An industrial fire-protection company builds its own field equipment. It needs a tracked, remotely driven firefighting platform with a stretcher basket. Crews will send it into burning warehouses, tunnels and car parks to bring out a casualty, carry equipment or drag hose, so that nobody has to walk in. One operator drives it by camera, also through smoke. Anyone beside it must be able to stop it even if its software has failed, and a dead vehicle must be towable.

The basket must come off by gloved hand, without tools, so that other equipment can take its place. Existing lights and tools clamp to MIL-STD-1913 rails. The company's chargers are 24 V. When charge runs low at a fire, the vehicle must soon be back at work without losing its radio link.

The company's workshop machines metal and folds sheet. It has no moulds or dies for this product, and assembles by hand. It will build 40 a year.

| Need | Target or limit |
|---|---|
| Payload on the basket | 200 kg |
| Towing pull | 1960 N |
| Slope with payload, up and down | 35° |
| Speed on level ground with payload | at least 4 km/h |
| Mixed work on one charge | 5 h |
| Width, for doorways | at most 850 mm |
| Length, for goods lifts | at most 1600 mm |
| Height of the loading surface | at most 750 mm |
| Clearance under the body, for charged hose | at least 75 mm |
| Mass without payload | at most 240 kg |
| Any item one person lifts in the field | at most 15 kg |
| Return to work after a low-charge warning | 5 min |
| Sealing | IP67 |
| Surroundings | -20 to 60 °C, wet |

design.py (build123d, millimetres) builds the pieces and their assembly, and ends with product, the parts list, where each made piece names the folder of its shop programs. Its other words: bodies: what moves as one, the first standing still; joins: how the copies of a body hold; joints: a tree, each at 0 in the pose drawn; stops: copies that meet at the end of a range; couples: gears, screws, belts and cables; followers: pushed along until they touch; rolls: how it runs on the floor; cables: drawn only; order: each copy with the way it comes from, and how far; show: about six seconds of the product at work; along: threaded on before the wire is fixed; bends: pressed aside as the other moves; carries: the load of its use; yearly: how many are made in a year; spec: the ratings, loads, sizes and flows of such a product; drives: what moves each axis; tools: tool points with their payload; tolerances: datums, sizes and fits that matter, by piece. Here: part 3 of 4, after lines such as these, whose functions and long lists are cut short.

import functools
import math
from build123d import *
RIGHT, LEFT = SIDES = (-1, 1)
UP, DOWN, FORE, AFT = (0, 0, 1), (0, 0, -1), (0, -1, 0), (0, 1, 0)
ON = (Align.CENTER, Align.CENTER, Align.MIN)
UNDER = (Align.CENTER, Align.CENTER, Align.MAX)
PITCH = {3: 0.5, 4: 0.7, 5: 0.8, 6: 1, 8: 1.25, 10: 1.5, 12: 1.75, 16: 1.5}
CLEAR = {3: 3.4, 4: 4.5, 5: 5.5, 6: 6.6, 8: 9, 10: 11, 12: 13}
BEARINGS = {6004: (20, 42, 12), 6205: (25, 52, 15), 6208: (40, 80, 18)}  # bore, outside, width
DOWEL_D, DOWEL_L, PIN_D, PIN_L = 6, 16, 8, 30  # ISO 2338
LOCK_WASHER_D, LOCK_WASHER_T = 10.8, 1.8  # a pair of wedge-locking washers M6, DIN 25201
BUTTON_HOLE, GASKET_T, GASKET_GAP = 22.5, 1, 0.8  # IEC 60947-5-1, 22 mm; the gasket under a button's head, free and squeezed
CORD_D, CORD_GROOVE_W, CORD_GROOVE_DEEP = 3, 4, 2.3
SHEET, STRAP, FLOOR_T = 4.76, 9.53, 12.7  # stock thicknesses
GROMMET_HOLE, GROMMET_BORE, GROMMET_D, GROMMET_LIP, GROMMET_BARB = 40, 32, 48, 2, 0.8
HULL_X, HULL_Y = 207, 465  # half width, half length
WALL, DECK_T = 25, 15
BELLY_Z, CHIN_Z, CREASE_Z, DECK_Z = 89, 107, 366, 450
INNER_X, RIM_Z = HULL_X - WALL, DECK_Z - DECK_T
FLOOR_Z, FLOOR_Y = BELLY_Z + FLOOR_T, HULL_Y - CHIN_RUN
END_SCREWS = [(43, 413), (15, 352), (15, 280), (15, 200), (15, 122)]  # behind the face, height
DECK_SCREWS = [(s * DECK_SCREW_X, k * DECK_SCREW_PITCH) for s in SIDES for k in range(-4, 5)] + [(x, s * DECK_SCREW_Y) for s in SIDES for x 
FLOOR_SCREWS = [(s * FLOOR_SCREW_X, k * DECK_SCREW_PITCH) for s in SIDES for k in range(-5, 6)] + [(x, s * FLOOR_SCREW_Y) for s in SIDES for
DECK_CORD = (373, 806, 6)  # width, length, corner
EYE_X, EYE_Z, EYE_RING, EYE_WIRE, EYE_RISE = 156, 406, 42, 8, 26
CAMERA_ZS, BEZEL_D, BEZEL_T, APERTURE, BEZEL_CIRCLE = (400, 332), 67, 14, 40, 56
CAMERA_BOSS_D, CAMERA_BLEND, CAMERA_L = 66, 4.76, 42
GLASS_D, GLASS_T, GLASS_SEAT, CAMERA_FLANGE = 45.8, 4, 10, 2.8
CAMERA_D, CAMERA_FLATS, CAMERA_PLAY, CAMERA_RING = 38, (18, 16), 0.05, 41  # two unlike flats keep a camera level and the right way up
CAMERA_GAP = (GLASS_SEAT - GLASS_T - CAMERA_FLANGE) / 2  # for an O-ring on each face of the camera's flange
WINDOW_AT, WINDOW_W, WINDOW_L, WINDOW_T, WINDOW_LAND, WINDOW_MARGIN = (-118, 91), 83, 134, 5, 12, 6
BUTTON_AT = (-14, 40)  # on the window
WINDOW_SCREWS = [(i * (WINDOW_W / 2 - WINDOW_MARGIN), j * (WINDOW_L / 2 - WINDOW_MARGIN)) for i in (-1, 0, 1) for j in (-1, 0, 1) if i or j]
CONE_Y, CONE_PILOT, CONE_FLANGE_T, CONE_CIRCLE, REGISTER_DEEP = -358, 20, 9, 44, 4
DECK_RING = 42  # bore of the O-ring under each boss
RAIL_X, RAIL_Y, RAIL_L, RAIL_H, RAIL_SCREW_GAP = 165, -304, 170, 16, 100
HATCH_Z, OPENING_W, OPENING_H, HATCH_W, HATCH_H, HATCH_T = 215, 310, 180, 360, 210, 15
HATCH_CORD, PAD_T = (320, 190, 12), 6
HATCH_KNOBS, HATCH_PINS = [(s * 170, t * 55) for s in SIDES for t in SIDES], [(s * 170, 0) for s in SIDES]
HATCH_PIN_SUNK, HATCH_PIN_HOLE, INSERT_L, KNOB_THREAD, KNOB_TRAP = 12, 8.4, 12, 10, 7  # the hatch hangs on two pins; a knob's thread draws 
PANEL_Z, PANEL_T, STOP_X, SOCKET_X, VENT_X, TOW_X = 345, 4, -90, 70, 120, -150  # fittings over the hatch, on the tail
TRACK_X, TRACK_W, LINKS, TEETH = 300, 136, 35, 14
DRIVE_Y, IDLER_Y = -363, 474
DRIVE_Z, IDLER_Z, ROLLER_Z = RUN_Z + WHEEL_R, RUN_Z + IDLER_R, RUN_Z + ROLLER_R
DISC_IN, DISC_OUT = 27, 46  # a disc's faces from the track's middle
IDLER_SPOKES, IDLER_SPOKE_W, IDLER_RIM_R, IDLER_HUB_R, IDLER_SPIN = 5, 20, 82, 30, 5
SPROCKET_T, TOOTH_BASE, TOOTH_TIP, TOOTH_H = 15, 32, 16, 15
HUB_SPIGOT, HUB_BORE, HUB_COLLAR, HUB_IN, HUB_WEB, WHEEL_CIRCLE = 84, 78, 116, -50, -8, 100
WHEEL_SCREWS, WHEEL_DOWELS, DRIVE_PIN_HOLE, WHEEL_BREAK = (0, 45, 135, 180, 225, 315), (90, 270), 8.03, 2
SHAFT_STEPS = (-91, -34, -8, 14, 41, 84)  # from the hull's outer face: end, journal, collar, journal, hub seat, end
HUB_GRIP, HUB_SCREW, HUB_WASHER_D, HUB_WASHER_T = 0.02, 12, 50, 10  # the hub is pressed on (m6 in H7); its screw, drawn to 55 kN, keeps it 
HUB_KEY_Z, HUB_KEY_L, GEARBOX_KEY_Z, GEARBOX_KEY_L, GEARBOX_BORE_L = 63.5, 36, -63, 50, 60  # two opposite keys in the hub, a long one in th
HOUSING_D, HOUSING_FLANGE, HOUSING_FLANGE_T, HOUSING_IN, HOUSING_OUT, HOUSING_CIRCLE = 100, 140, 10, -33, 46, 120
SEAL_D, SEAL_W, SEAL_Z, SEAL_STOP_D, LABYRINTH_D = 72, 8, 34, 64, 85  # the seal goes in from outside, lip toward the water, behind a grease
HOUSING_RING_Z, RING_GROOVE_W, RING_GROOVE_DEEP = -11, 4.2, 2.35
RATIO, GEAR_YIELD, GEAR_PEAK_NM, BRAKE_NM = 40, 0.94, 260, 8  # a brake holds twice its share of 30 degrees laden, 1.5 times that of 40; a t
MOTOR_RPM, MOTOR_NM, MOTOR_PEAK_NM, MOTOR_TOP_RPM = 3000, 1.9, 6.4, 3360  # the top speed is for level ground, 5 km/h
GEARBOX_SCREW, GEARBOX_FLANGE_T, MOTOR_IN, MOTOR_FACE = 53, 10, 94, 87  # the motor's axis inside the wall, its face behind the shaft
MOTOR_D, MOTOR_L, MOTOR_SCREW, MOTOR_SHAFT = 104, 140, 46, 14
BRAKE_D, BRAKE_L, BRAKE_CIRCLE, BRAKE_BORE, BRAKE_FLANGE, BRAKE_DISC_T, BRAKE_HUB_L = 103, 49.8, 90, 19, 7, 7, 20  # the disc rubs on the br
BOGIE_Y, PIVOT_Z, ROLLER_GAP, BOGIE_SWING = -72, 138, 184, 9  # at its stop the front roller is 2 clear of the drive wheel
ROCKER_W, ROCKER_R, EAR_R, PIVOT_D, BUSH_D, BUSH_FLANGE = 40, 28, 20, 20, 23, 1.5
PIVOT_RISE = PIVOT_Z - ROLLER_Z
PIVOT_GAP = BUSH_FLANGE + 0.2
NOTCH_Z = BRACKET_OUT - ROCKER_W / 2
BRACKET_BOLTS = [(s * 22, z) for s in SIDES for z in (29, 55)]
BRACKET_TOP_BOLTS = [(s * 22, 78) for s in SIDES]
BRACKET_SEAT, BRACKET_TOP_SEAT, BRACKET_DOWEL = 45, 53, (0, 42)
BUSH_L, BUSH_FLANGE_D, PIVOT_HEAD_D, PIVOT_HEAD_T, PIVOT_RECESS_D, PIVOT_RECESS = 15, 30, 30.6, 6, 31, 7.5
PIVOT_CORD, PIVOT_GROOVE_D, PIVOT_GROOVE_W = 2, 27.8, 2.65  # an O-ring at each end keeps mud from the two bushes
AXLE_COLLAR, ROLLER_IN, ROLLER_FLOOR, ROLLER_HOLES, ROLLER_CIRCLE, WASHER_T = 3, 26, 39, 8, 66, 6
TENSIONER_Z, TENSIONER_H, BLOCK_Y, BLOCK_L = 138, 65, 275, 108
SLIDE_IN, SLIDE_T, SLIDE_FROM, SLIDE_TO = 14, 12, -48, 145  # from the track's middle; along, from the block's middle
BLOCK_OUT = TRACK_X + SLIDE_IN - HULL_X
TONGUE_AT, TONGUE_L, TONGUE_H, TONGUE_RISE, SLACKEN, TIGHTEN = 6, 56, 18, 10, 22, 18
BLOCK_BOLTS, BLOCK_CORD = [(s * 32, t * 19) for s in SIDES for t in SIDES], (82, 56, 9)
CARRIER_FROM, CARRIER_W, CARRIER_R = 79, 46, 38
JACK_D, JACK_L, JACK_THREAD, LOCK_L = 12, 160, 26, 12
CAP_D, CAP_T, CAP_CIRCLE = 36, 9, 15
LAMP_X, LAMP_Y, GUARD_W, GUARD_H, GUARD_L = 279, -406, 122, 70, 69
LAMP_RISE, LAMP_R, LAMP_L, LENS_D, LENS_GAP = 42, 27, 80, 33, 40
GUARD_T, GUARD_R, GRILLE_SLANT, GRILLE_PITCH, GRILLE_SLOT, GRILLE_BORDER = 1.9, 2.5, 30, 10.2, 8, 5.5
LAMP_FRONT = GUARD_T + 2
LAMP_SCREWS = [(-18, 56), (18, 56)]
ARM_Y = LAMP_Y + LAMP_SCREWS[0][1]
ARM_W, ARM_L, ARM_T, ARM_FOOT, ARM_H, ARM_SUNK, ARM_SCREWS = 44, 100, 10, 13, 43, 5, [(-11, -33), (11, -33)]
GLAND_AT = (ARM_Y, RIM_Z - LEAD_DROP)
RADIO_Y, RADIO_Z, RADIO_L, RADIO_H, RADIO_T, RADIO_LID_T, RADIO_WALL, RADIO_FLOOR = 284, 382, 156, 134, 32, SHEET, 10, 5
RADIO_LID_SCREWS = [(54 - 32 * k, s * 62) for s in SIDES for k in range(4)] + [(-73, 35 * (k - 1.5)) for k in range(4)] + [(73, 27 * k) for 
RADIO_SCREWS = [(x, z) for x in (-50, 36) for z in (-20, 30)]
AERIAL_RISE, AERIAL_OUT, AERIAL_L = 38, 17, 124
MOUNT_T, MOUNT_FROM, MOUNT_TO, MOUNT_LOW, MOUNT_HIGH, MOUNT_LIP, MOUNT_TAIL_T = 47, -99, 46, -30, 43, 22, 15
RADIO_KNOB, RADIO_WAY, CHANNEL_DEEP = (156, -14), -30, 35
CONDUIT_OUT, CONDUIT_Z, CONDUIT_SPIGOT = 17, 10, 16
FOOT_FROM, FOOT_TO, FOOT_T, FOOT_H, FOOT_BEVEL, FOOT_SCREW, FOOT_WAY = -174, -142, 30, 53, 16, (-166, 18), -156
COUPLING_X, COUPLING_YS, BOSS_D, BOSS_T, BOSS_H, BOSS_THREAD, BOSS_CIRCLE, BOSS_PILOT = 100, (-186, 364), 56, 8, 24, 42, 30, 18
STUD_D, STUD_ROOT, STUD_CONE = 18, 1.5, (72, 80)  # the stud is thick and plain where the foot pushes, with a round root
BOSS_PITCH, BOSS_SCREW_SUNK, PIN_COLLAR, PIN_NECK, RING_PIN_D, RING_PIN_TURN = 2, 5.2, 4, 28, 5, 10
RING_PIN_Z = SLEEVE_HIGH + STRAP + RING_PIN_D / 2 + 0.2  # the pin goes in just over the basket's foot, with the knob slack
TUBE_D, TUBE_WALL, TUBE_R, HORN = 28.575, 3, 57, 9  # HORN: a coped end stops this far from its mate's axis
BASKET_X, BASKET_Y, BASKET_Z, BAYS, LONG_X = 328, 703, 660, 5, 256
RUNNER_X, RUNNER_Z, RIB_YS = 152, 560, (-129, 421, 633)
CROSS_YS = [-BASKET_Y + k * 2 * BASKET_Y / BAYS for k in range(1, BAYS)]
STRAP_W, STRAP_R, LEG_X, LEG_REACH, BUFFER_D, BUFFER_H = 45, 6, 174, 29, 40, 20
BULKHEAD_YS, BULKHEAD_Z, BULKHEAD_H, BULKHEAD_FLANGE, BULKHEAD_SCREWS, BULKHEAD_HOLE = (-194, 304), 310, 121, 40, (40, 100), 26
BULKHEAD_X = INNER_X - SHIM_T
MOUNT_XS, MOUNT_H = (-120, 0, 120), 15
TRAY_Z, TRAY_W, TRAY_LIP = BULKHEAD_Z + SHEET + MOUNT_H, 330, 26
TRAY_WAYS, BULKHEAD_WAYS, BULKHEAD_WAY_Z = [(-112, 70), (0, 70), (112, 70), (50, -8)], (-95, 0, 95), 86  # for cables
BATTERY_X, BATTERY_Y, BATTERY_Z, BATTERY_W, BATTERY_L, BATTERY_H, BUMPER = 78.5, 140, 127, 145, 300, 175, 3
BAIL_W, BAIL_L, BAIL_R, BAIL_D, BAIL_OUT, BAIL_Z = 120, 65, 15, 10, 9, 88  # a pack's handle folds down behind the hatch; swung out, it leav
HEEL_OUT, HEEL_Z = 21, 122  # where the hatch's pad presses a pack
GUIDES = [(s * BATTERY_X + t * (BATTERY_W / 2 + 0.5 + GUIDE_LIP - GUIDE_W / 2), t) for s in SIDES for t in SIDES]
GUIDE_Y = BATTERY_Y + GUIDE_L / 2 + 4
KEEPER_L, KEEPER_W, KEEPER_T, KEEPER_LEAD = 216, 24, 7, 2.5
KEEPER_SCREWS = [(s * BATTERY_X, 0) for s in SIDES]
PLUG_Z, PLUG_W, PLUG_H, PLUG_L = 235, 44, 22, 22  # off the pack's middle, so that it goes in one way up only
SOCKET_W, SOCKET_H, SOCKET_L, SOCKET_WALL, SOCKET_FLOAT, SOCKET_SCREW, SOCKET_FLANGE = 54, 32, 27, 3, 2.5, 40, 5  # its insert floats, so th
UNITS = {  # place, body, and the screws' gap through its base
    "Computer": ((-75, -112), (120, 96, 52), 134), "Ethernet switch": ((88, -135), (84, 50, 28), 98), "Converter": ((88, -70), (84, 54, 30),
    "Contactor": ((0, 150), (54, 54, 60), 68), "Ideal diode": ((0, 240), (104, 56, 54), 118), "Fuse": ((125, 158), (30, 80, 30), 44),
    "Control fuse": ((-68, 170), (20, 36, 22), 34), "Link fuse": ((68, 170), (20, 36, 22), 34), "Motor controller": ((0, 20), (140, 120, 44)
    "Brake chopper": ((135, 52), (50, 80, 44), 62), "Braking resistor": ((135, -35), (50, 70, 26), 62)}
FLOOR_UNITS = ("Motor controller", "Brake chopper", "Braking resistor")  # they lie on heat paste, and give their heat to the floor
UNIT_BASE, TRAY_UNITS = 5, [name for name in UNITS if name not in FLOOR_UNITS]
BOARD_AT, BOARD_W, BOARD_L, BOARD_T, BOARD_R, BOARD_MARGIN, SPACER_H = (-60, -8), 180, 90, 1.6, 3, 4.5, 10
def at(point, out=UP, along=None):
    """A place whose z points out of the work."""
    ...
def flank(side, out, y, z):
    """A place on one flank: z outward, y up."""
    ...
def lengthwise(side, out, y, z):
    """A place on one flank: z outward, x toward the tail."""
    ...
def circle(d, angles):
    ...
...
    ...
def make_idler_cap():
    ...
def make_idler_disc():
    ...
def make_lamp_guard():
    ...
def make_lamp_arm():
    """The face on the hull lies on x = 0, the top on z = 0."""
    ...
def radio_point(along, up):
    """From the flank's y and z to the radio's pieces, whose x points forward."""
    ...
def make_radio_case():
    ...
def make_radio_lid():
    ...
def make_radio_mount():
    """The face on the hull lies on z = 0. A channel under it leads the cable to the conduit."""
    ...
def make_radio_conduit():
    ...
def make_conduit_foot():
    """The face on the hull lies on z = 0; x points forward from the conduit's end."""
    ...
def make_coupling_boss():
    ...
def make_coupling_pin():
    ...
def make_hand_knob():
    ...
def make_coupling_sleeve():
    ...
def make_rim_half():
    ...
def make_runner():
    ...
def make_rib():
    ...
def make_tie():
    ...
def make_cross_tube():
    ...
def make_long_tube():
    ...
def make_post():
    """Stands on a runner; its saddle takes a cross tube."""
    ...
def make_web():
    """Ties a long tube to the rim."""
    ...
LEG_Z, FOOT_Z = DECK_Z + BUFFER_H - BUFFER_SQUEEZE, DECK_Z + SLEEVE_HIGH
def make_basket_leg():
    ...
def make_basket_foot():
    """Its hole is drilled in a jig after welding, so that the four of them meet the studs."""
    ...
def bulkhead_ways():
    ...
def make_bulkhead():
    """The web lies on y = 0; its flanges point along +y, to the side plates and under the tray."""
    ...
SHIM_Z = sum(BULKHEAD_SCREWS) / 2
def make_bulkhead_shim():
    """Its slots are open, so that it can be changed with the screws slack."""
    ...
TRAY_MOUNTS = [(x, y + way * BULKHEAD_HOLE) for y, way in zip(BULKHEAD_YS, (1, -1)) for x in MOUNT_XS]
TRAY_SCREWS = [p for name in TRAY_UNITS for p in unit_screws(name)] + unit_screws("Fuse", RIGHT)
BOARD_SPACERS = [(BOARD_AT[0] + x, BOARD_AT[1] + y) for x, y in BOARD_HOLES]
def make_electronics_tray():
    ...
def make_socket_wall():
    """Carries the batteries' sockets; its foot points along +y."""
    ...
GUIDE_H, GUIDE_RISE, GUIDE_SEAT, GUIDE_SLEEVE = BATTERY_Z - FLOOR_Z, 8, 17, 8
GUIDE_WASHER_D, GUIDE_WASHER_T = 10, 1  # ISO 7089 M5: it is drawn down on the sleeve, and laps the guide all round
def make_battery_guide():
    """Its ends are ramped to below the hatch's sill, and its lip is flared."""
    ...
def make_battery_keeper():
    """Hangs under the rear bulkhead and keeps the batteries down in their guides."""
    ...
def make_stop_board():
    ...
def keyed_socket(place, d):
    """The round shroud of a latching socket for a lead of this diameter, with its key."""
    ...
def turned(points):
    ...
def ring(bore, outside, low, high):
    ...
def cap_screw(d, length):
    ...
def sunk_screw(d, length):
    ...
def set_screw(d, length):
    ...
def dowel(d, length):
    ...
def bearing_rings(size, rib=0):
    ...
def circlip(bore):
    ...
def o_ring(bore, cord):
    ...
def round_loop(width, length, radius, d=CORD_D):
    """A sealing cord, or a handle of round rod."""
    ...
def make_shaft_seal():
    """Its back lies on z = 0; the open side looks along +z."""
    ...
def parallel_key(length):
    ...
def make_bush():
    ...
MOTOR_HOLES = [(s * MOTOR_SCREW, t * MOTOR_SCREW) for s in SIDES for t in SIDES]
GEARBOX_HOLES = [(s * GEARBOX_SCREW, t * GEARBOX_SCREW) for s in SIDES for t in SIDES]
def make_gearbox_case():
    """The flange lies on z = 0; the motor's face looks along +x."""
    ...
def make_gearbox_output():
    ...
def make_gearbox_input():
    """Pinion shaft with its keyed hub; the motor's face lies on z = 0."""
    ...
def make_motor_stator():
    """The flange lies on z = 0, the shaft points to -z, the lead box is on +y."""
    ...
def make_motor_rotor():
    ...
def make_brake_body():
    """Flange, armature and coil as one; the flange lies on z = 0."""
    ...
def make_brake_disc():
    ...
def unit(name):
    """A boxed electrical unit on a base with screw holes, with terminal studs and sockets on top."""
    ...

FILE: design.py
def make_battery():
    """The bumper at the plug's end lies on y = 0, the underside on z = 0."""
    with BuildPart() as battery:
        with BuildSketch(Plane.XZ.offset(-BUMPER)):
            with Locations((0, BATTERY_H / 2)):
                RectangleRounded(BATTERY_W, BATTERY_H, 6)
        extrude(amount=BUMPER - BATTERY_L)
        chamfer(battery.edges().group_by(Axis.Y)[0], 3)
        with BuildSketch(Plane.XZ):
            with Locations((0, 30)):
                RectangleRounded(BATTERY_W - 30, 20, 4)
        extrude(amount=-BUMPER)
        with BuildSketch(Plane.XZ.offset(-BUMPER)):
            with Locations((0, PLUG_Z - BATTERY_Z)):
                RectangleRounded(PLUG_W, PLUG_H, 4)
        extrude(amount=PLUG_L + BUMPER)
        chamfer(battery.edges().group_by(Axis.Y)[0], 2)
        with Locations((0, BATTERY_L, HEEL_Z)):
            Box(110, HEEL_OUT, 18, align=(Align.CENTER, Align.MIN, Align.CENTER))
        with Locations(*[(s * (BAIL_W / 2 - BAIL_R - 8), BATTERY_L + BAIL_OUT, BAIL_Z) for s in SIDES]):  # the handle turns stiffly in two eyes, between its bends
            Box(16, 2 * BAIL_OUT, 2 * BAIL_OUT)
            Cylinder(BAIL_D / 2, 16, rotation=(0, 90, 0), mode=Mode.SUBTRACT)
    return battery.part


def make_battery_socket():
    room_w, room_h = SOCKET_W + 2 * SOCKET_FLOAT, SOCKET_H + 2 * SOCKET_FLOAT
    with BuildPart() as socket:
        Box(2 * SOCKET_SCREW + 12, room_h + 2 * SOCKET_WALL, SOCKET_FLANGE, align=ON)
        Box(room_w + 2 * SOCKET_WALL, room_h + 2 * SOCKET_WALL, SOCKET_L + SOCKET_WALL, align=ON)
        Box(room_w, room_h, SOCKET_L, align=ON, mode=Mode.SUBTRACT)
        drilled(on_top([(s * SOCKET_SCREW, 0) for s in SIDES], SOCKET_FLANGE), CLEAR[4], SOCKET_FLANGE)
    return socket.part


def make_socket_insert():
    with BuildPart() as insert:
        Box(SOCKET_W, SOCKET_H, SOCKET_L, align=ON)
        with BuildSketch():
            RectangleRounded(PLUG_W + 0.6, PLUG_H + 0.6, 4)
        extrude(amount=PLUG_L - 2, mode=Mode.SUBTRACT)
        chamfer(insert.faces().sort_by(Axis.Z)[0].inner_wires()[0].edges(), 1.5)
    return insert.part


def make_lamp():
    """Twin LED lamp with a round back; it stands behind the guard's grille."""
    front, low = LAMP_FRONT, LAMP_RISE - LAMP_R
    with BuildPart() as lamp:
        with BuildSketch(Plane.YZ):
            with Locations((front + LAMP_L, LAMP_RISE)):
                SlotOverall(2 * LAMP_L + 2 * LAMP_R, 2 * LAMP_R, align=(Align.MAX, Align.CENTER))
            Rectangle(2 * front, 400, mode=Mode.SUBTRACT)
            Rectangle(400, 400, align=(Align.MAX, Align.CENTER), mode=Mode.SUBTRACT)
        extrude(amount=GUARD_W / 2 - 1, both=True)
        fillet([e for s in (0, -1) for e in lamp.faces().sort_by(Axis.X)[s].edges() if e.center().Y > front + 1], 4)
        with Locations((0, LAMP_SCREWS[0][1] - 8, GUARD_T)):
            Box(60, 34, low, align=ON)
        drilled([at((s * LENS_GAP / 2, front, LAMP_RISE), FORE) for s in SIDES], LENS_D, 4)
        drilled(below(LAMP_SCREWS, GUARD_T), 5, 11)
    return lamp.part


def make_camera():
    """A spigot behind its flange carries the O-ring that seals it on the hull."""
    spigot, flange = 0.4 - CAMERA_GAP, GLASS_D / 2 - 0.1
    with BuildPart() as camera:
        extrude(flatted(CAMERA_D, CAMERA_PLAY, 6), CAMERA_L, dir=DOWN)
        chamfer(camera.edges().group_by(Axis.Z)[0], 1)
        revolve(half_section([(0, spigot), (CAMERA_RING / 2, spigot), (CAMERA_RING / 2, 0), (flange, 0), (flange, CAMERA_FLANGE), (9, CAMERA_FLANGE), (7, 1), (0, 1)]), Axis.Z)
        keyed_socket(at((0, 0, -CAMERA_L), DOWN), 5)
    return camera.part


def make_eye():
    with BuildPart() as eye:
        revolve(half_section([(0, -16), (5, -16, 1), (5, 0), (11, 0), (11, 3), (6, 11), (0, 11)]), Axis.Z)
        with Locations(Location((0, 0, EYE_RISE), (0, 90, 0))):
            Torus((EYE_RING - EYE_WIRE) / 2, EYE_WIRE / 2)
    return eye.part


def make_accessory_rail():
    """MIL-STD-1913 section: 21.2 wide, slots 5.23 at 10 pitch."""
    half = [(7.8, 0), (7.8, RAIL_H - 5.6), (10.6, RAIL_H - 2.8), (7.8, RAIL_H)]
    with BuildPart() as rail:
        extrude(outline(half + [(-x, z) for x, z in half[::-1]], Plane.XZ), RAIL_L / 2, both=True)
        with Locations(*[Location((0, s * RAIL_L / 2, RAIL_H), (45, 0, 0)) for s in SIDES]):  # ramps at its ends
            Box(22, 11, 11, mode=Mode.SUBTRACT)
        with Locations((0, 0, RAIL_H)):
            with GridLocations(0, 10, 1, RAIL_L // 10 - 3):
                Box(22, 5.23, 3, align=UNDER, mode=Mode.SUBTRACT)
        counterbored(on_top([(0, s * RAIL_SCREW_GAP / 2) for s in SIDES], RAIL_H), 5, RAIL_H, RAIL_H - 4)
    return rail.part


def make_aerial():
    return turned([(0, -9), (4, -9), (4, 0), (5.5, 0), (5.5, 14), (8, 14, 0.8), (8, 18, 0.4), (6.8, 18), (6.8, 20), (7.5, 20, 0.4), (7.5, 84, 0.8), (6.5, 84), (6.5, AERIAL_L - 9), (3, AERIAL_L, -2), (0, AERIAL_L)])


def make_ring_pin():
    """Shouldered detent pin along z, with a long stem that a hand reaches under the basket. Its shoulder stops on the toe of the basket's foot."""
    r, ball, shoulder, end = RING_PIN_D / 2, -STUD_D / 2 - 1.2, STRAP_W / 2 + 0.3, 94
    with BuildPart() as pin:
        revolve(half_section([(0, ball - 6), (r, ball - 6, 0.7), (r, shoulder), (r + 2, shoulder), (r + 2, shoulder + 5, 1), (1.5, shoulder + 5), (1.5, end + 3), (0, end + 3)]), Axis.Z)
        with Locations((r - 0.55, 0, ball)):
            Sphere(1)
        with Locations((-6, 0, end)):  # the ring hangs from the stem's end
            Torus(6.5, 1.2)
    return pin.part


def make_star_knob():
    with BuildPart() as knob:
        with BuildSketch(Plane.XY.offset(10)) as star:
            Circle(16)
            with PolarLocations(18, 7):
                Circle(4.8, mode=Mode.SUBTRACT)
            fillet(star.vertices(), 1.9)
        extrude(amount=11)
        Cylinder(6, 10, align=ON)
        revolve(half_section([(0, 0), (0, -HATCH_T - KNOB_THREAD), (3, -HATCH_T - KNOB_THREAD, 0.6), (3, -HATCH_T), (2.25, -HATCH_T), (2.25, 0)]), Axis.Z)  # waisted, so that it stays in the hatch
    return knob.part


def make_stop_button():
    with BuildPart() as button:
        revolve(half_section([(0, -13), (11, -13), (11, 0), (14.75, 0), (14.75, 11, -1.2), (9, 11), (9, 20), (20, 20, -1.5), (20, 39, -9), (0, 39)]), Axis.Z)
    return button.part


def make_stop_contacts():
    with BuildPart() as contacts:
        with Locations((0, 0, -13)):
            Box(29.5, 29.5, 6, align=UNDER)
            Box(38, 20, 34, align=UNDER)
    return contacts.part


def make_gland():
    with BuildPart() as gland:
        revolve(half_section([(2.6, -6), (6, -6), (6, 0), (6.8, 0), (6.8, 20, -3), (2.6, 20)]), Axis.Z)
        for z, h in ((0, 4), (8, 7)):
            with BuildSketch(Plane.XY.offset(z)):
                RegularPolygon(7, 6, major_radius=False)
                Circle(4, mode=Mode.SUBTRACT)
            extrude(amount=h)
    return gland.part


def make_board_spacer():
    with BuildPart() as spacer:
        with BuildSketch():
            RegularPolygon(2.75, 6, major_radius=False)
        extrude(amount=SPACER_H)
        Cylinder(1.5, 6, align=UNDER)
        drilled([Pos(0, 0, SPACER_H)], 3, 7)
    return spacer.part


def make_glass():
    return turned([(0, 0), (GLASS_D / 2, 0), (GLASS_D / 2, GLASS_T, 0.5), (0, GLASS_T)])


def make_lens():
    return turned([(0, 0), (LENS_D / 2, 0), (LENS_D / 2, 5, -1), (0, 5)])


def make_module_socket():
    """M12 socket with its cap on."""
    return turned([(0, -15), (8, -15), (8, 0), (10, 0), (10, 5, 0.5), (8, 5), (8, 16, 1), (0, 16)])


def make_vent(thread, head):
    return turned([(1.5, -6), (thread / 2, -6), (thread / 2, 0), (head / 2, 0), (head / 2, 7, -2), (0, 7), (0, 4), (1.5, 4)])


def make_power_button():
    return turned([(0, -32), (9, -32), (9, -14), (11, -14), (11, 0), (13, 0), (13, 1.5, 0.8), (8.5, 1.5), (8.5, 0.8), (0, 0.8)])


def make_radio_knob():
    return turned([(0, -30), (3, -30, 0.5), (3, 0), (7, 0), (7, 21), (14, 25), (14, 35, -5), (0, 35)])


def make_leg_buffer():
    return turned([(0, 0), (BUFFER_D / 2, 0, -1), (BUFFER_D / 2, BUFFER_H), (4, BUFFER_H), (4, BUFFER_H + 23, 0.8), (0, BUFFER_H + 23)])


def make_tray_mount():
    return turned([(0, -10), (2, -10), (2, 0), (7.5, 0), (7.5, MOUNT_H), (2, MOUNT_H), (2, MOUNT_H + 10), (0, MOUNT_H + 10)])


def make_tray_nut():
    with BuildPart() as hexagon:
        with BuildSketch():
            RegularPolygon(3.5, 6, major_radius=False)
            Circle(2, mode=Mode.SUBTRACT)
        extrude(amount=3.2)
    return hexagon.part


def make_grommet():
    """The sheet's face lies on z = 0; a tapered barb snaps behind it."""
    bore, hole, lip, tip = GROMMET_BORE / 2, GROMMET_HOLE / 2, GROMMET_D / 2, -SHEET - 2 * GROMMET_LIP
    return turned([(bore, tip, -1), (hole - 1, tip), (hole + GROMMET_BARB, -SHEET), (hole, -SHEET), (hole, 0), (lip, 0), (lip, GROMMET_LIP, -1), (bore, GROMMET_LIP, -1)])


def block(w, length, h):
    with BuildPart() as part:
        with BuildSketch():
            RectangleRounded(w, length, 3)
        extrude(amount=h)
    return part.part


# ================================================================ where each copy stands
FLIP, HALF_TURN = Rot(180, 0, 0), Rot(0, 0, 180)
ENDS = [Pos(0, -HULL_Y, 0), Pos(0, HULL_Y, 0) * HALF_TURN]
NOSE, TAIL = ENDS
facing = lambda end, x, z, y=0: end * at((x, y, z), FORE, (1, 0, 0))
CAMERAS = [facing(NOSE, 0, CAMERA_ZS[0]), facing(NOSE, 0, CAMERA_ZS[1]), facing(TAIL, 0, CAMERA_ZS[0])]
HATCH = facing(TAIL, 0, HATCH_Z)
WINDOW = Pos(*WINDOW_AT, DECK_Z - WINDOW_T)
BUTTONS = [facing(TAIL, STOP_X, PANEL_Z, -GASKET_GAP), WINDOW * Pos(*BUTTON_AT, WINDOW_T + GASKET_GAP)]
GASKET = [Pos(0, 0, -(GASKET_T + GASKET_GAP) / 2)]
HOUSINGS = [flank(s, HULL_X, DRIVE_Y, DRIVE_Z) for s in SIDES]
WHEELS = [flank(s, TRACK_X, DRIVE_Y, DRIVE_Z) for s in SIDES]
GEARBOXES = [lengthwise(s, INNER_X, DRIVE_Y, DRIVE_Z) for s in SIDES]
MOTOR_X, MOTOR_Y = INNER_X - MOTOR_IN, DRIVE_Y + MOTOR_FACE
MOTORS = [at((s * MOTOR_X, MOTOR_Y, DRIVE_Z), AFT, (-1, 0, 0)) for s in SIDES]
BRACKETS = [flank(s, HULL_X, BOGIE_Y, PIVOT_Z) for s in SIDES]
ROCKERS = [flank(s, TRACK_X, BOGIE_Y, ROLLER_Z) for s in SIDES]
ROLLER_YS = [BOGIE_Y - ROLLER_GAP / 2, BOGIE_Y + ROLLER_GAP / 2]
ROLLER_AXLES = [flank(s, TRACK_X, y, ROLLER_Z) for s in SIDES for y in ROLLER_YS]
BLOCKS = [lengthwise(s, HULL_X, BLOCK_Y, TENSIONER_Z) for s in SIDES]

SLIDES = [b * Pos(0, 0, BLOCK_OUT) for b in BLOCKS]
CARRIERS = [at((s * TRACK_X, BLOCK_Y, TENSIONER_Z), (1, 0, 0), AFT) for s in SIDES]
IDLERS = [c * Pos(*IDLER_AT, 0) * Rot(0, 0, IDLER_SPIN) for c in CARRIERS]
LAMPS = [Pos(s * LAMP_X, LAMP_Y, RIM_Z) for s in SIDES]
RADIO_MOUNT = flank(RIGHT, HULL_X, RADIO_Y, RADIO_Z)
RADIO = RADIO_MOUNT * Pos(0, 0, MOUNT_T)
CONDUIT_FOOT = flank(RIGHT, HULL_X, RADIO_Y + FOOT_TO, RADIO_Z + CONDUIT_Z)
BOSSES = on_top(COUPLINGS, DECK_Z)
PINS = [b * Rot(0, 0, RING_PIN_TURN) for b in BOSSES]
BULKHEADS = [Pos(0, BULKHEAD_YS[0], BULKHEAD_Z), Pos(0, BULKHEAD_YS[1], BULKHEAD_Z) * HALF_TURN]
KEEPER = BULKHEADS[1] * Pos(0, BULKHEAD_HOLE, -KEEPER_T)
SOCKETS = [at((s * BATTERY_X, BATTERY_Y - SHEET, PLUG_Z), FORE, (1, 0, 0)) for s in SIDES]
BATTERIES = [Pos(s * BATTERY_X, BATTERY_Y, BATTERY_Z) for s in SIDES]
TRAY_TOP = TRAY_Z + SHEET
BOARD_Z = TRAY_TOP + SPACER_H


def each(frames, places):
    return [f * p for f in frames for p in places]


def lift(z):
    return [Pos(0, 0, z)]


def both_ends(z=0):
    return [Pos(0, 0, z), FLIP * Pos(0, 0, z)]


def straps(x, z):
    return [Pos(s * x, y + STRAP, z) * HALF_TURN for s in SIDES for y in RIB_YS[:2]]


AT = {
    "Right side plate": [Pos(-INNER_X, 0, 0)], "Left side plate": [Pos(INNER_X, 0, 0)], "Nose": [NOSE], "Tail": [TAIL], "Floor": [Pos(0, 0, BELLY_Z)], "Deck": [Pos(0, 0, RIM_Z)],
    "Side screw": [flank(s, HULL_X, t * (HULL_Y - y), z) for s in SIDES for t in SIDES for y, z in END_SCREWS],
    "Floor screw": below(FLOOR_SCREWS, BELLY_Z), "Deck screw": on_top(DECK_SCREWS, DECK_Z), "Deck cord": [Pos(0, 0, RIM_Z + CORD_GROOVE_DEEP / 2)],
    "Eye": [end * on_facet(s * EYE_X, EYE_Z) for end in ENDS for s in SIDES],
    "Daylight camera": each(CAMERAS[::2], lift(CAMERA_GAP)), "Infrared camera": each(CAMERAS[1:2], lift(CAMERA_GAP)), "Camera bezel": CAMERAS,
    "Camera glass": each(CAMERAS[::2], lift(GLASS_SEAT - GLASS_T)), "Germanium window": each(CAMERAS[1:2], lift(GLASS_SEAT - GLASS_T)),
    "Camera O-ring": each(CAMERAS, lift(CAMERA_GAP / 2)) + each(CAMERAS, lift(GLASS_SEAT - GLASS_T - CAMERA_GAP / 2)),
    "Bezel screw": each(CAMERAS, on_top(circle(BEZEL_CIRCLE, spaced(6)), BEZEL_T - 3.2)),
    "Stop button": BUTTONS[:1], "Stop button nut": [facing(TAIL, STOP_X, PANEL_Z, PANEL_T)], "Stop button contacts": BUTTONS[:1], "Stop button gasket": each(BUTTONS[:1], GASKET),
    "Module socket": [facing(TAIL, SOCKET_X, PANEL_Z)], "Tow socket": [facing(TAIL, TOW_X, PANEL_Z)], "Pressure vent": [facing(TAIL, VENT_X, PANEL_Z)],
    "Hatch": [HATCH], "Hatch cord": each([HATCH], lift(CORD_GROOVE_DEEP / 2)), "Hatch knob": each([HATCH], on_top(HATCH_KNOBS, HATCH_T)),
    "Hatch insert": each([HATCH], on_top(HATCH_KNOBS, 0)), "Hatch pin": each([HATCH], on_top(HATCH_PINS, -HATCH_PIN_SUNK)),
    "Battery pad": each([HATCH], below([(s * BATTERY_X, BATTERY_Z + HEEL_Z - HATCH_Z) for s in SIDES], 0)),
    "Antenna window": [WINDOW], "Window screw": each([WINDOW], on_top(WINDOW_SCREWS, WINDOW_T)), "Power button": BUTTONS[1:], "Power button gasket": each(BUTTONS[1:], GASKET),
    "Power button nut": each([WINDOW], on_top([BUTTON_AT], 0)), "Satellite antenna": each([WINDOW], below([(0, -20)], 0)),
    "Locating cone": [Pos(0, CONE_Y, DECK_Z)], "Cone screw": each([Pos(0, CONE_Y, DECK_Z)], on_top(CONE_SCREWS, CONE_FLANGE_T)), "Deck O-ring": on_top(COUPLINGS, DECK_Z - CORD_GROOVE_DEEP / 2),
    "Accessory rail": on_top([(s * RAIL_X, RAIL_Y) for s in SIDES], DECK_Z), "Rail screw": on_top(RAIL_SCREWS, DECK_Z + 4),
    "Coupling boss": BOSSES, "Boss screw": below(BOSS_SCREWS, RIM_Z + BOSS_SCREW_SUNK), "Coupling pin": PINS, "Hand knob": BOSSES, "Coupling sleeve": BOSSES,
    "Ring pin": each(PINS, [at((0, 0, RING_PIN_Z), FORE, UP)]),
    # drive
    "Bearing housing": HOUSINGS, "Housing screw": each(HOUSINGS, on_top(circle(HOUSING_CIRCLE, spaced(6)), HOUSING_FLANGE_T)), "Housing O-ring": each(HOUSINGS, lift(HOUSING_RING_Z)),
    "Shaft seal": each(HOUSINGS, lift(SEAL_Z)), "Drive circlip": each(HOUSINGS, [Pos(0, 0, SHAFT_STEPS[2] - BEARINGS[6208][2]) * FLIP]),
    "Drive bearing": each(HOUSINGS, [Pos(0, 0, SHAFT_STEPS[3]), Pos(0, 0, SHAFT_STEPS[2] - BEARINGS[6208][2])]),
    "Drive shaft": HOUSINGS, "Shoulder ring": HOUSINGS, "Hub key": each(HOUSINGS, HUB_KEYS), "Gearbox key": each(HOUSINGS, GEARBOX_KEYS),
    "Wheel hub": WHEELS, "Sprocket": each(WHEELS, lift(-SPROCKET_T / 2)), "Wheel spacer": each(WHEELS, lift(SPROCKET_T / 2)), "Wheel disc": each(WHEELS, both_ends(DISC_IN)),
    "Outer wheel screw, thread lock": each(WHEELS, on_top(circle(WHEEL_CIRCLE, WHEEL_SCREWS), DISC_OUT - 7)), "Inner wheel screw, thread lock": each(WHEELS, below(circle(WHEEL_CIRCLE, WHEEL_SCREWS), 7 - DISC_OUT)),
    "Drive pin": each(WHEELS, on_top(circle(WHEEL_CIRCLE, WHEEL_DOWELS), -SPROCKET_T / 2 - 16)),
    "Hub washer": each(WHEELS, lift(HUB_WEB)), "Hub screw, thread lock": each(WHEELS, lift(HUB_WEB + HUB_WASHER_T)), "Track": [Pos(s * TRACK_X, 0, 0) for s in SIDES],
    "Gearbox case": GEARBOXES, "Gearbox output": each(HOUSINGS, lift(-WALL)), "Gearbox input": MOTORS, "Gearbox screw": each(GEARBOXES, below(GEARBOX_HOLES, -GEARBOX_FLANGE_T)),
    "Motor stator": MOTORS, "Motor rotor": MOTORS, "Motor screw": each(MOTORS, on_top(MOTOR_HOLES, 10)),
    "Brake body": each(MOTORS, lift(MOTOR_L)), "Brake disc": each(MOTORS, lift(MOTOR_L + BRAKE_FLANGE)), "Brake screw": each(MOTORS, on_top(circle(BRAKE_CIRCLE, spaced(3, 90)), MOTOR_L + BRAKE_L)),
    # bogies
    "Bogie bracket": BRACKETS, "Bracket screw": each(BRACKETS, on_top(BRACKET_BOLTS, BRACKET_SEAT)), "Bracket top screw": each(BRACKETS, on_top(BRACKET_TOP_BOLTS, BRACKET_TOP_SEAT)),
    "Flank dowel": [f for b, t in zip(BRACKETS, BLOCKS) for f in (b * Pos(*BRACKET_DOWEL, -DOWEL_L / 2), t * Pos(0, 0, -DOWEL_L / 2))],
    "Pivot pin": BRACKETS, "Pivot screw, thread lock": each(BRACKETS, lift(PIVOT_TOP)), "Rocker": ROCKERS, "Pivot head O-ring": each(BRACKETS, lift(PIVOT_RING_Z)),
    "Pivot bush": each(ROCKERS, below([(0, PIVOT_RISE)], -ROCKER_W / 2) + on_top([(0, PIVOT_RISE)], ROCKER_W / 2 - PIVOT_RECESS)), "Pivot face O-ring": each(BRACKETS, lift(NOTCH_Z + PIVOT_GAP / 2)),
    "Roller axle": ROLLER_AXLES, "Roller bearing": each(ROLLER_AXLES, both_ends(AXLE_COLLAR)), "Roller circlip": each(ROLLER_AXLES, both_ends(ROLLER_HUB)[1:]),
    "Roller": each(ROLLER_AXLES, both_ends()), "Roller washer": each(ROLLER_AXLES, both_ends(ROLLER_FLOOR)), "Roller screw, thread lock": each(ROLLER_AXLES, both_ends(ROLLER_FLOOR + WASHER_T)),
    # tensioners
    "Tensioner block": BLOCKS, "Block cord": each(BLOCKS, lift(CORD_GROOVE_DEEP / 2)), "Block screw": each(BLOCKS, below(BLOCK_BOLTS, -WALL)),
    "Slide plate": SLIDES, "Clamp washer": each(SLIDES, on_top(CLAMP_SCREWS, SLIDE_T / 2)), "Clamp screw": each(SLIDES, on_top(CLAMP_SCREWS, SLIDE_T / 2 + LOCK_WASHER_T)),
    "Carrier screw": each(SLIDES, on_top(CARRIER_HOLES, SLIDE_T / 2)), "Idler carrier": CARRIERS,
    "Jack screw": each(BLOCKS, [at((CARRIER_FROM - JACK_L, 0, JACK_OUT), (-1, 0, 0))]), "Jack lock screw": each(BLOCKS, [Pos(TONGUE_AT, 0, JACK_OUT + JACK_D / 2 + LOCK_L)]),
    "Idler axle": IDLERS, "Idler bearing": each(IDLERS, both_ends(AXLE_COLLAR)[::-1]), "Idler circlip": each(IDLERS, lift(IDLER_HUB)), "Idler spacer": each(IDLERS, both_ends()),
    "Idler disc": each(IDLERS, both_ends(DISC_IN)), "Idler cap": each(IDLERS, both_ends(DISC_OUT)), "Cap screw, thread lock": each(each(IDLERS, both_ends(DISC_OUT)), on_top(circle(CAP_CIRCLE, spaced(4)), CAP_T - 4.5)),
    # lamps and radio
    "Lamp arm": [Pos(-HULL_X, ARM_Y, RIM_Z) * HALF_TURN, Pos(HULL_X, ARM_Y, RIM_Z)], "Arm screw": [flank(s, HULL_X + ARM_FOOT - ARM_SUNK, ARM_Y + y, RIM_Z + z) for s in SIDES for y, z in ARM_SCREWS],
    "Lamp guard": LAMPS, "Lamp": LAMPS, "Lamp lens": each(LAMPS, [at((s * LENS_GAP / 2, LAMP_FRONT + 4, LAMP_RISE), FORE) for s in SIDES]), "Lamp screw": each(LAMPS, below(LAMP_SCREWS, -ARM_T)),
    "Lamp gland": [flank(-s, -INNER_X, *GLAND_AT) for s in SIDES], "Radio gland": [flank(LEFT, -INNER_X, RADIO_Y + FOOT_WAY, RADIO_Z + CONDUIT_Z)],
    "Radio mount": [RADIO_MOUNT], "Radio case": [RADIO], "Radio lid": [RADIO * Pos(0, 0, RADIO_T)], "Radio module": [RADIO * Pos(-4, 0, RADIO_FLOOR)],
    "Radio screw": each([RADIO], on_top([radio_point(*p) for p in RADIO_SCREWS], RADIO_FLOOR)), "Lid screw": each([RADIO], on_top([radio_point(*p) for p in RADIO_LID_SCREWS], RADIO_T + RADIO_LID_T)),
    "Aerial": each([RADIO], [at((RADIO_L / 2, s * AERIAL_RISE, AERIAL_OUT), (1, 0, 0)) for s in SIDES]), "Radio vent": [RADIO * at((0, RADIO_H / 2, AERIAL_OUT), AFT)],
    "Radio knob": each([RADIO_MOUNT], on_top([radio_point(*RADIO_KNOB)], MOUNT_TAIL_T)),
    "Conduit foot": [CONDUIT_FOOT], "Radio conduit": [CONDUIT_FOOT * at((-0.2, 0, CONDUIT_OUT), (-1, 0, 0))],
    "Foot screw": each([CONDUIT_FOOT], on_top([(FOOT_TO - FOOT_SCREW[0], s * FOOT_SCREW[1]) for s in SIDES], 12)),
    # basket
    "Rim half": [Pos(0, 0, BASKET_Z) * HALF_TURN, Pos(0, 0, BASKET_Z)], "Long tube": [Pos(s * LONG_X, 0, BASKET_Z) * Rot(0, 0, 90) for s in SIDES], "Cross tube": [Pos(0, y, BASKET_Z) for y in CROSS_YS],
    "Web": [at((s * (BASKET_X + LONG_X) / 2, y + SHEET / 2, BASKET_Z), FORE, (1, 0, 0)) for s in SIDES for y in CROSS_YS],
    "Runner": [Pos(s * RUNNER_X, 0, RUNNER_Z) for s in SIDES], "Tie": [Pos(0, y, RUNNER_Z) for y in RIB_YS], "Rib": [Pos(0, y, RUNNER_Z) * Rot(0, 0, a) for a in (180, 0) for y in RIB_YS],
    "Post": [at((s * RUNNER_X - STRAP / 2, y, RUNNER_Z + TUBE_D / 2), (1, 0, 0), AFT) for s in SIDES for y in CROSS_YS],
    "Basket leg": straps(LEG_X, LEG_Z), "Basket foot": straps(COUPLING_X, FOOT_Z),
    "Leg buffer": [Pos(s * LEG_X, y - LEG_REACH, LEG_Z - BUFFER_H) for s in SIDES for y in RIB_YS[:2]],
    # inside
    "Bulkhead": BULKHEADS, "Bulkhead shim": each(BULKHEADS, [lengthwise(s, BULKHEAD_X, BULKHEAD_HOLE, SHIM_Z) for s in SIDES]),
    "Bulkhead screw, thread lock": [flank(-s, SHEET - BULKHEAD_X, y + way * BULKHEAD_HOLE, BULKHEAD_Z + z) for s in SIDES for y, way in zip(BULKHEAD_YS, (1, -1)) for z in BULKHEAD_SCREWS],
    "Tray mount": on_top(TRAY_MOUNTS, BULKHEAD_Z + SHEET), "Tray nut": on_top(TRAY_MOUNTS, TRAY_TOP), "Electronics tray": [Pos(0, 0, TRAY_Z)],
    "Battery keeper": [KEEPER], "Keeper screw": each([KEEPER], below(KEEPER_SCREWS, 0)), "Grommet": each(BULKHEADS, bulkhead_ways()) + on_top(TRAY_WAYS, TRAY_TOP),
    **{name: [Pos(*UNITS[name][0], TRAY_TOP)] for name in TRAY_UNITS if name != "Fuse"},
    "Fuse": [Pos(s * UNITS["Fuse"][0][0], UNITS["Fuse"][0][1], TRAY_TOP) for s in SIDES], "Tray screw": on_top(TRAY_SCREWS, TRAY_TOP + UNIT_BASE),
    "Board spacer": on_top(BOARD_SPACERS, TRAY_TOP), "Stop board": [Pos(*BOARD_AT, BOARD_Z)], "Board screw": on_top(BOARD_SPACERS, BOARD_Z + BOARD_T),
    **{name: [Pos(*UNITS[name][0], FLOOR_Z)] for name in FLOOR_UNITS}, "Controller screw": on_top(FLOOR_UNIT_HOLES, FLOOR_Z + UNIT_BASE),
    "Battery guide": [Pos(x, GUIDE_Y, FLOOR_Z) * Rot(0, 0, 90 - 90 * t) for x, t in GUIDES], "Guide sleeve": on_top(GUIDE_HOLES, FLOOR_Z),
    "Guide washer": on_top(GUIDE_HOLES, FLOOR_Z + GUIDE_SEAT), "Guide screw": on_top(GUIDE_HOLES, FLOOR_Z + GUIDE_SEAT + GUIDE_WASHER_T),
    "Socket wall": [Pos(0, BATTERY_Y, FLOOR_Z) * HALF_TURN], "Wall screw, thread lock": on_top(SOCKET_WALL_HOLES, FLOOR_Z + SHEET),
    "Battery socket": SOCKETS, "Socket insert": SOCKETS, "Socket screw": each(SOCKETS, on_top([(s * SOCKET_SCREW, 0) for s in SIDES], SOCKET_FLANGE)), "Battery": BATTERIES,
    "Battery handle": each(BATTERIES, [at((0, BATTERY_L + BAIL_OUT, BAIL_Z - BAIL_L / 2), AFT, (1, 0, 0))]),
}
for kind in ("Drive", "Roller", "Idler"):
    AT[f"{kind} bearing inner ring"] = AT[f"{kind} bearing outer ring"] = AT.pop(f"{kind} bearing")

CAP, SUNK = "ISO4762", "ISO10642"
SCREWS = {  # screws, nuts and studs go in with medium thread lock, but for those that set a track, which have lock washers; only some names say so
    "Side screw": (SUNK, 5, 16), "Floor screw": (SUNK, 5, 20), "Deck screw": (SUNK, 5, 25), "Bezel screw": (CAP, 3, 16), "Window screw": (SUNK, 3, 10),
    "Cone screw": (SUNK, 3, 16), "Rail screw": (CAP, 5, 12), "Boss screw": (CAP, 5, 20), "Housing screw": (CAP, 8, 25), "Outer wheel screw, thread lock": (CAP, 6, 55), "Inner wheel screw, thread lock": (CAP, 6, 20),
    "Hub screw, thread lock": (CAP, HUB_SCREW, 35), "Gearbox screw": (CAP, 8, 25), "Motor screw": (CAP, 6, 20), "Brake screw": (CAP, 5, 60), "Bracket screw": (CAP, 8, 60), "Bracket top screw": (CAP, 6, 65),
    "Pivot screw, thread lock": (SUNK, 8, 90), "Roller screw, thread lock": (SUNK, 8, 20), "Block screw": (CAP, 10, 45), "Clamp screw": (CAP, 6, 20), "Carrier screw": (CAP, 6, 20),
    "Cap screw, thread lock": (CAP, 4, 12), "Arm screw": (CAP, 6, 20), "Lamp screw": (CAP, 5, 20), "Radio screw": (CAP, 5, 60), "Lid screw": (SUNK, 3, 10), "Foot screw": (CAP, 5, 20),
    "Bulkhead screw, thread lock": (CAP, 6, 16), "Keeper screw": (SUNK, 4, 12), "Tray screw": (CAP, 4, 10), "Board screw": (CAP, 3, 6), "Controller screw": (CAP, 5, 12), "Guide screw": (CAP, 5, 25),
    "Wall screw, thread lock": (CAP, 5, 12), "Socket screw": (CAP, 4, 10),
}


def screws(name):
    kind, d, length = SCREWS[name]
    return placed(name, cap_screw(d, length) if kind == CAP else sunk_screw(d, length))


def placed(name, piece):
    return [place * piece for place in AT[name]]


if __name__ == "__main__":
    assembly = Compound(children=[
        *placed("Right side plate", make_right_side_plate()),  # Right side plate
        *placed("Left side plate", make_left_side_plate()),  # Left side plate
        *placed("Nose", make_nose()),  # Nose
        *placed("Tail", make_tail()),  # Tail
        *placed("Floor", make_floor()),  # Floor
        *placed("Deck", make_deck()),  # Deck
        *placed("Hatch", make_hatch()),  # Hatch
        *placed("Antenna window", make_antenna_window()),  # Antenna window
        *placed("Battery pad", make_battery_pad()),  # Battery pad
        *placed("Camera bezel", make_camera_bezel()),  # Camera bezel
        *placed("Locating cone", make_locating_cone()),  # Locating cone
        *placed("Coupling boss", make_coupling_boss()),  # Coupling boss
        *placed("Coupling pin", make_coupling_pin()),  # Coupling pin
        *placed("Hand knob", make_hand_knob()),  # Hand knob
        *placed("Coupling sleeve", make_coupling_sleeve()),  # Coupling sleeve
        *placed("Bearing housing", make_bearing_housing()),  # Bearing housing
        *placed("Drive shaft", make_drive_shaft()),  # Drive shaft
        *placed("Shoulder ring", make_shoulder_ring()),  # Shoulder ring
        *placed("Wheel hub", make_wheel_hub()),  # Wheel hub
        *placed("Sprocket", make_sprocket()),  # Sprocket
        *placed("Wheel spacer", make_wheel_spacer()),  # Wheel spacer
        *placed("Wheel disc", make_wheel_disc()),  # Wheel disc
        *placed("Hub washer", make_hub_washer()),  # Hub washer
        *placed("Bogie bracket", make_bogie_bracket()),  # Bogie bracket
        *placed("Pivot pin", make_pivot_pin()),  # Pivot pin
        *placed("Rocker", make_rocker()),  # Rocker
        *placed("Roller axle", make_roller_axle()),  # Roller axle
        *placed("Roller", make_roller()),  # Roller
        *placed("Roller washer", make_roller_washer()),  # Roller washer
        *placed("Tensioner block", make_tensioner_block()),  # Tensioner block
        *placed("Slide plate", make_slide_plate()),  # Slide plate
        *placed("Idler carrier", make_idler_carrier()),  # Idler carrier
        *placed("Idler axle", make_idler_axle()),  # Idler axle
        *placed("Idler spacer", make_idler_spacer()),  # Idler spacer
        *placed("Idler disc", make_idler_disc()),  # Idler disc
        *placed("Idler cap", make_idler_cap()),  # Idler cap
        *placed("Lamp arm", make_lamp_arm()),  # Lamp arm
        *placed("Lamp guard", make_lamp_guard()),  # Lamp guard
        *placed("Radio mount", make_radio_mount()),  # Radio mount
        *placed("Radio case", make_radio_case()),  # Radio case
        *placed("Radio lid", make_radio_lid()),  # Radio lid
        *placed("Conduit foot", make_conduit_foot()),  # Conduit foot
        *placed("Radio conduit", make_radio_conduit()),  # Radio conduit
        *placed("Rim half", make_rim_half()),  # Rim half
        *placed("Long tube", make_long_tube()),  # Long tube
        *placed("Cross tube", make_cross_tube()),  # Cross tube
        *placed("Web", make_web()),  # Web
        *placed("Runner", make_runner()),  # Runner
        *placed("Tie", make_tie()),  # Tie
        *placed("Rib", make_rib()),  # Rib
        *placed("Post", make_post()),  # Post
        *placed("Basket leg", make_basket_leg()),  # Basket leg
        *placed("Basket foot", make_basket_foot()),  # Basket foot
        *placed("Bulkhead", make_bulkhead()),  # Bulkhead
        *placed("Bulkhead shim", make_bulkhead_shim()),  # Bulkhead shim
        *placed("Electronics tray", make_electronics_tray()),  # Electronics tray
        *placed("Socket wall", make_socket_wall()),  # Socket wall
        *placed("Battery guide", make_battery_guide()),  # Battery guide
        *placed("Battery keeper", make_battery_keeper()),  # Battery keeper
        *placed("Stop board", make_stop_board()),  # Stop board
        *placed("Track", make_track()),  # Track
        *placed("Deck cord", round_loop(*DECK_CORD)),  # Deck cord
        *placed("Hatch cord", round_loop(*HATCH_CORD)),  # Hatch cord
        *placed("Block cord", round_loop(*BLOCK_CORD)),  # Block cord
        *placed("Deck O-ring", o_ring(DECK_RING, CORD_D)),  # Deck O-ring
        *placed("Eye", make_eye()),  # Eye
        *placed("Daylight camera", make_camera()),  # Daylight camera
        *placed("Infrared camera", make_camera()),  # Infrared camera
        *placed("Camera glass", make_glass()),  # Camera glass
        *placed("Germanium window", make_glass()),  # Germanium window
        *placed("Camera O-ring", o_ring(CAMERA_RING, 2)),  # Camera O-ring
        *placed("Stop button", make_stop_button()),  # Stop button
        *placed("Stop button nut", ring(22, 29, -6, 0)),  # Stop button nut
        *placed("Stop button contacts", make_stop_contacts()),  # Stop button contacts
        *placed("Stop button gasket", ring(22, 29.5, 0, GASKET_T)),  # Stop button gasket
        *placed("Power button gasket", ring(22, 26, 0, GASKET_T)),  # Power button gasket
        *placed("Module socket", make_module_socket()),  # Module socket
        *placed("Tow socket", make_module_socket()),  # Tow socket
        *placed("Pressure vent", make_vent(12, 17)),  # Pressure vent
        *placed("Hatch knob", make_star_knob()),  # Hatch knob
        *placed("Hatch insert", ring(6, 10, -INSERT_L, 0)),  # Hatch insert
        *placed("Hatch pin", dowel(PIN_D, PIN_L)),  # Hatch pin
        *placed("Power button", make_power_button()),  # Power button
        *placed("Power button nut", ring(22, 27, -4, 0)),  # Power button nut
        *placed("Satellite antenna", block(36, 36, 8)),  # Satellite antenna
        *placed("Accessory rail", make_accessory_rail()),  # Accessory rail
        *placed("Ring pin", make_ring_pin()),  # Ring pin
        *placed("Housing O-ring", o_ring(95, 3)),  # Housing O-ring
        *placed("Shaft seal", make_shaft_seal()),  # Shaft seal
        *placed("Drive circlip", circlip(80)),  # Drive circlip
        *placed("Roller circlip", circlip(42)),  # Roller circlip
        *placed("Idler circlip", circlip(52)),  # Idler circlip
        *placed("Drive bearing inner ring", bearing_rings(6208, 4)[0]),  # Drive bearing inner ring
        *placed("Drive bearing outer ring", bearing_rings(6208, 4)[1]),  # Drive bearing outer ring
        *placed("Roller bearing inner ring", bearing_rings(6004)[0]),  # Roller bearing inner ring
        *placed("Roller bearing outer ring", bearing_rings(6004)[1]),  # Roller bearing outer ring
        *placed("Idler bearing inner ring", bearing_rings(6205)[0]),  # Idler bearing inner ring

        *placed("Idler bearing outer ring", bearing_rings(6205)[1]),  # Idler bearing outer ring
        *placed("Hub key", parallel_key(HUB_KEY_L)),  # Hub key
        *placed("Gearbox key", parallel_key(GEARBOX_KEY_L)),  # Gearbox key
        *placed("Drive pin", dowel(PIN_D, PIN_L)),  # Drive pin
        *placed("Flank dowel", dowel(DOWEL_D, DOWEL_L)),  # Flank dowel
        *placed("Gearbox case", make_gearbox_case()),  # Gearbox case
        *placed("Gearbox output", make_gearbox_output()),  # Gearbox output
        *placed("Gearbox input", make_gearbox_input()),  # Gearbox input
        *placed("Motor stator", make_motor_stator()),  # Motor stator
        *placed("Motor rotor", make_motor_rotor()),  # Motor rotor
        *placed("Brake body", make_brake_body()),  # Brake body
        *placed("Brake disc", make_brake_disc()),  # Brake disc
        *placed("Pivot bush", make_bush()),  # Pivot bush
        *placed("Pivot face O-ring", o_ring(31, PIVOT_CORD)),  # Pivot face O-ring
        *placed("Pivot head O-ring", o_ring(27, PIVOT_CORD)),  # Pivot head O-ring
        *placed("Clamp washer", ring(6.5, LOCK_WASHER_D, 0, LOCK_WASHER_T)),  # Clamp washer
        *placed("Jack screw", cap_screw(JACK_D, JACK_L)),  # Jack screw
        *placed("Guide sleeve", ring(5.3, GUIDE_SLEEVE, 0, GUIDE_SEAT)),  # Guide sleeve
        *placed("Guide washer", ring(5.3, GUIDE_WASHER_D, 0, GUIDE_WASHER_T)),  # Guide washer
        *placed("Jack lock screw", set_screw(6, LOCK_L)),  # Jack lock screw
        *placed("Lamp", make_lamp()),  # Lamp
        *placed("Lamp lens", make_lens()),  # Lamp lens
        *placed("Lamp gland", make_gland()),  # Lamp gland
        *placed("Radio gland", make_gland()),  # Radio gland
        *placed("Radio module", block(44, 90, 14)),  # Radio module
        *placed("Aerial", make_aerial()),  # Aerial
        *placed("Radio vent", make_vent(8, 13)),  # Radio vent
        *placed("Radio knob", make_radio_knob()),  # Radio knob
        *placed("Leg buffer", make_leg_buffer()),  # Leg buffer
        *placed("Tray mount", make_tray_mount()),  # Tray mount
        *placed("Tray nut", make_tray_nut()),  # Tray nut
        *placed("Grommet", make_grommet()),  # Grommet
        *placed("Computer", unit("Computer")),  # Computer
        *placed("Ethernet switch", unit("Ethernet switch")),  # Ethernet switch
        *placed("Converter", unit("Converter")),  # Converter
        *placed("Contactor", unit("Contactor")),  # Contactor
        *placed("Ideal diode", unit("Ideal diode")),  # Ideal diode
        *placed("Fuse", unit("Fuse")),  # Fuse
        *placed("Control fuse", unit("Control fuse")),  # Control fuse
        *placed("Link fuse", unit("Link fuse")),  # Link fuse
        *placed("Motor controller", unit("Motor controller")),  # Motor controller
        *placed("Brake chopper", unit("Brake chopper")),  # Brake chopper
        *placed("Braking resistor", unit("Braking resistor")),  # Braking resistor
        *placed("Board spacer", make_board_spacer()),  # Board spacer
        *placed("Battery socket", make_battery_socket()),  # Battery socket
        *placed("Socket insert", make_socket_insert()),  # Socket insert
        *placed("Battery", make_battery()),  # Battery
        *placed("Battery handle", round_loop(BAIL_W, BAIL_L, BAIL_R, BAIL_D)),  # Battery handle
        *screws("Side screw"),  # Side screw
        *screws("Floor screw"),  # Floor screw
        *screws("Deck screw"),  # Deck screw
        *screws("Bezel screw"),  # Bezel screw
        *screws("Window screw"),  # Window screw
        *screws("Cone screw"),  # Cone screw
        *screws("Rail screw"),  # Rail screw
        *screws("Boss screw"),  # Boss screw
        *screws("Housing screw"),  # Housing screw
        *screws("Outer wheel screw, thread lock"),  # Outer wheel screw, thread lock
        *screws("Inner wheel screw, thread lock"),  # Inner wheel screw, thread lock
        *screws("Hub screw, thread lock"),  # Hub screw, thread lock
        *screws("Gearbox screw"),  # Gearbox screw
        *screws("Motor screw"),  # Motor screw
        *screws("Brake screw"),  # Brake screw
        *screws("Bracket screw"),  # Bracket screw
        *screws("Bracket top screw"),  # Bracket top screw
        *screws("Pivot screw, thread lock"),  # Pivot screw, thread lock
        *screws("Roller screw, thread lock"),  # Roller screw, thread lock
        *screws("Block screw"),  # Block screw
        *screws("Clamp screw"),  # Clamp screw
        *screws("Carrier screw"),  # Carrier screw
        *screws("Cap screw, thread lock"),  # Cap screw, thread lock
        *screws("Arm screw"),  # Arm screw
        *screws("Lamp screw"),  # Lamp screw
        *screws("Radio screw"),  # Radio screw
        *screws("Lid screw"),  # Lid screw
        *screws("Foot screw"),  # Foot screw
        *screws("Bulkhead screw, thread lock"),  # Bulkhead screw, thread lock
        *screws("Keeper screw"),  # Keeper screw
        *screws("Tray screw"),  # Tray screw
        *screws("Board screw"),  # Board screw
        *screws("Controller screw"),  # Controller screw
        *screws("Guide screw"),  # Guide screw
        *screws("Wall screw, thread lock"),  # Wall screw, thread lock
        *screws("Socket screw"),  # Socket screw
    ])


# ================================================================ the product
AL, BENT, STAINLESS, STEEL = "aluminium 6061-T6", "aluminium 5052-H32", "stainless steel 303", "alloy steel 42CrMo4"
RED, BLACK, POWDER, FLAKE = "#a8202c anodised aluminium", "#17171a anodised aluminium", "#1d1e22 paint", "#303134 zinc flake steel"
MADE = {
    "Right side plate": (AL, RED), "Left side plate": (AL, RED), "Nose": (AL, RED), "Tail": (AL, RED), "Floor": (AL, RED), "Deck": (AL, RED), "Hatch": (AL, RED),
    "Antenna window": ("phenolic laminate", "black plastic"), "Battery pad": ("foam", "black foam"), "Camera bezel": (AL, BLACK),
    "Locating cone": (STAINLESS, "stainless steel"), "Coupling boss": (AL, RED), "Coupling pin": (STAINLESS, "stainless steel"), "Hand knob": (AL, BLACK), "Coupling sleeve": (AL, BLACK),
    "Bearing housing": (AL, BLACK), "Drive shaft": ("stainless steel 420", "stainless steel"), "Wheel hub": (STEEL, FLAKE), "Sprocket": (AL, BLACK), "Wheel spacer": (AL, BLACK), "Wheel disc": (AL, BLACK),
    "Hub washer": (STEEL, FLAKE), "Bogie bracket": (AL, BLACK), "Pivot pin": (STEEL, "#55565a nickel"), "Rocker": (AL, BLACK), "Roller axle": (STAINLESS, "stainless steel"),
    "Roller": (AL, BLACK), "Roller washer": (AL, BLACK), "Tensioner block": (AL, BLACK), "Slide plate": (STEEL, "#1d1e22 zinc flake steel"), "Idler carrier": (AL, BLACK), "Idler axle": (STAINLESS, "stainless steel"),
    "Idler spacer": (AL, BLACK), "Idler disc": (AL, BLACK), "Idler cap": (AL, BLACK), "Lamp arm": (AL, BLACK), "Lamp guard": (BENT, POWDER), "Radio mount": (AL, RED), "Radio case": (AL, BLACK),
    "Radio lid": (AL, BLACK), "Conduit foot": (AL, RED), "Radio conduit": (AL, RED), "Rim half": (AL, POWDER), "Long tube": (AL, POWDER), "Cross tube": (AL, POWDER), "Web": (BENT, POWDER),
    "Runner": (AL, POWDER), "Tie": (AL, POWDER), "Rib": (AL, POWDER), "Post": (BENT, POWDER), "Basket leg": (AL, POWDER), "Basket foot": (AL, POWDER),
    "Bulkhead": (BENT, "aluminium"), "Electronics tray": (BENT, "aluminium"), "Socket wall": (BENT, "aluminium"), "Battery guide": ("acetal (POM)", "white plastic"),
    "Stop board": ("FR4", "green plastic"), "Battery keeper": ("acetal (POM)", "white plastic"), "Shoulder ring": ("stainless steel 420", "stainless steel"), "Bulkhead shim": (BENT, "aluminium"),
}


def bought(name, finish, material, grams, *threads):
    return {"bought": name, "finish": finish, "material": material, "grams": grams, **({"threads": list(threads)} if threads else {})}


def thread(male, d, place, z0, z1, pitch=None):
    """A thread along a place's z."""
    return {"male": male, "d": d, "pitch": pitch or PITCH[d], "from": list((place * Pos(0, 0, z0)).position), "to": list((place * Pos(0, 0, z1)).position)}


def stud(d, z0, z1, pitch=None):
    return thread(True, d, Pos(), z0, z1, pitch)


def nut(d, z0, z1, pitch=None):
    return thread(False, d, Pos(), z0, z1, pitch)


def tapped_in(places, d, depth):
    return [thread(False, d, p, 0, -depth) for p in places]


GEARBOX = f"right-angle bevel planetary gearbox 115, {RATIO}:1, hollow keyed output 35, {GEAR_PEAK_NM} N m peak"
MOTOR = f"brushless motor 24 V 600 W, {MOTOR_RPM} rpm at {MOTOR_NM} N m, 3500 rpm unloaded, {MOTOR_PEAK_NM} N m peak, with Hall sensors, encoder and thermistor"
BRAKE = f"spring-applied brake {BRAKE_NM} N m, 24 V 25 W, bore {BRAKE_BORE}, {BRAKE_D} x {BRAKE_L}, with steel flange"
STOP = "emergency stop button 22 mm, 40 mm head, twist release, 3 NC, IP67"
POWER = "flush stainless push button 22 mm, latching, 24 V 1 A, IP67"
LAMP = "twin LED lamp 24 V 18 W, 1750 lm, IP68, with armoured lead"
BATTERY = "lithium-ion battery pack 24 V 50 Ah in a sealed aluminium case, with protection board, thermistor, folding handle and a plug of two poles and signal pins"
BATTERY_SOCKET = f"blind-mate battery socket, 2 poles 150 A and 4 signal pins, insert floating {SOCKET_FLOAT}"
BEARING_6208 = "ball bearing 6208-2RS C3, 40 x 80 x 18"
HULL_SCREWS = ("Side screw", "Floor screw", "Deck screw", "Bezel screw", "Window screw", "Lid screw", "Foot screw", "Cone screw")
BRIGHT_SCREWS, BRIGHT_FLAKE = ("Outer wheel screw, thread lock", "Bracket top screw", "Clamp screw", "Arm screw"), "#8d8f93 zinc flake steel"
BOUGHT = {  # socket, vents, glands and aerials come with an O-ring under the collar, which is not drawn
    "Track": bought("rubber track 136 x 71 x 35, aramid cord", "#2b2c30 rubber", "rubber CR", 9500),
    "Deck cord": bought("O-ring of 3 mm cord, 2350 long", "black rubber", "rubber FKM", 31), "Hatch cord": bought("O-ring of 3 mm cord, 1000 long, silicone 50 Shore A", "black rubber", "silicone", 8),
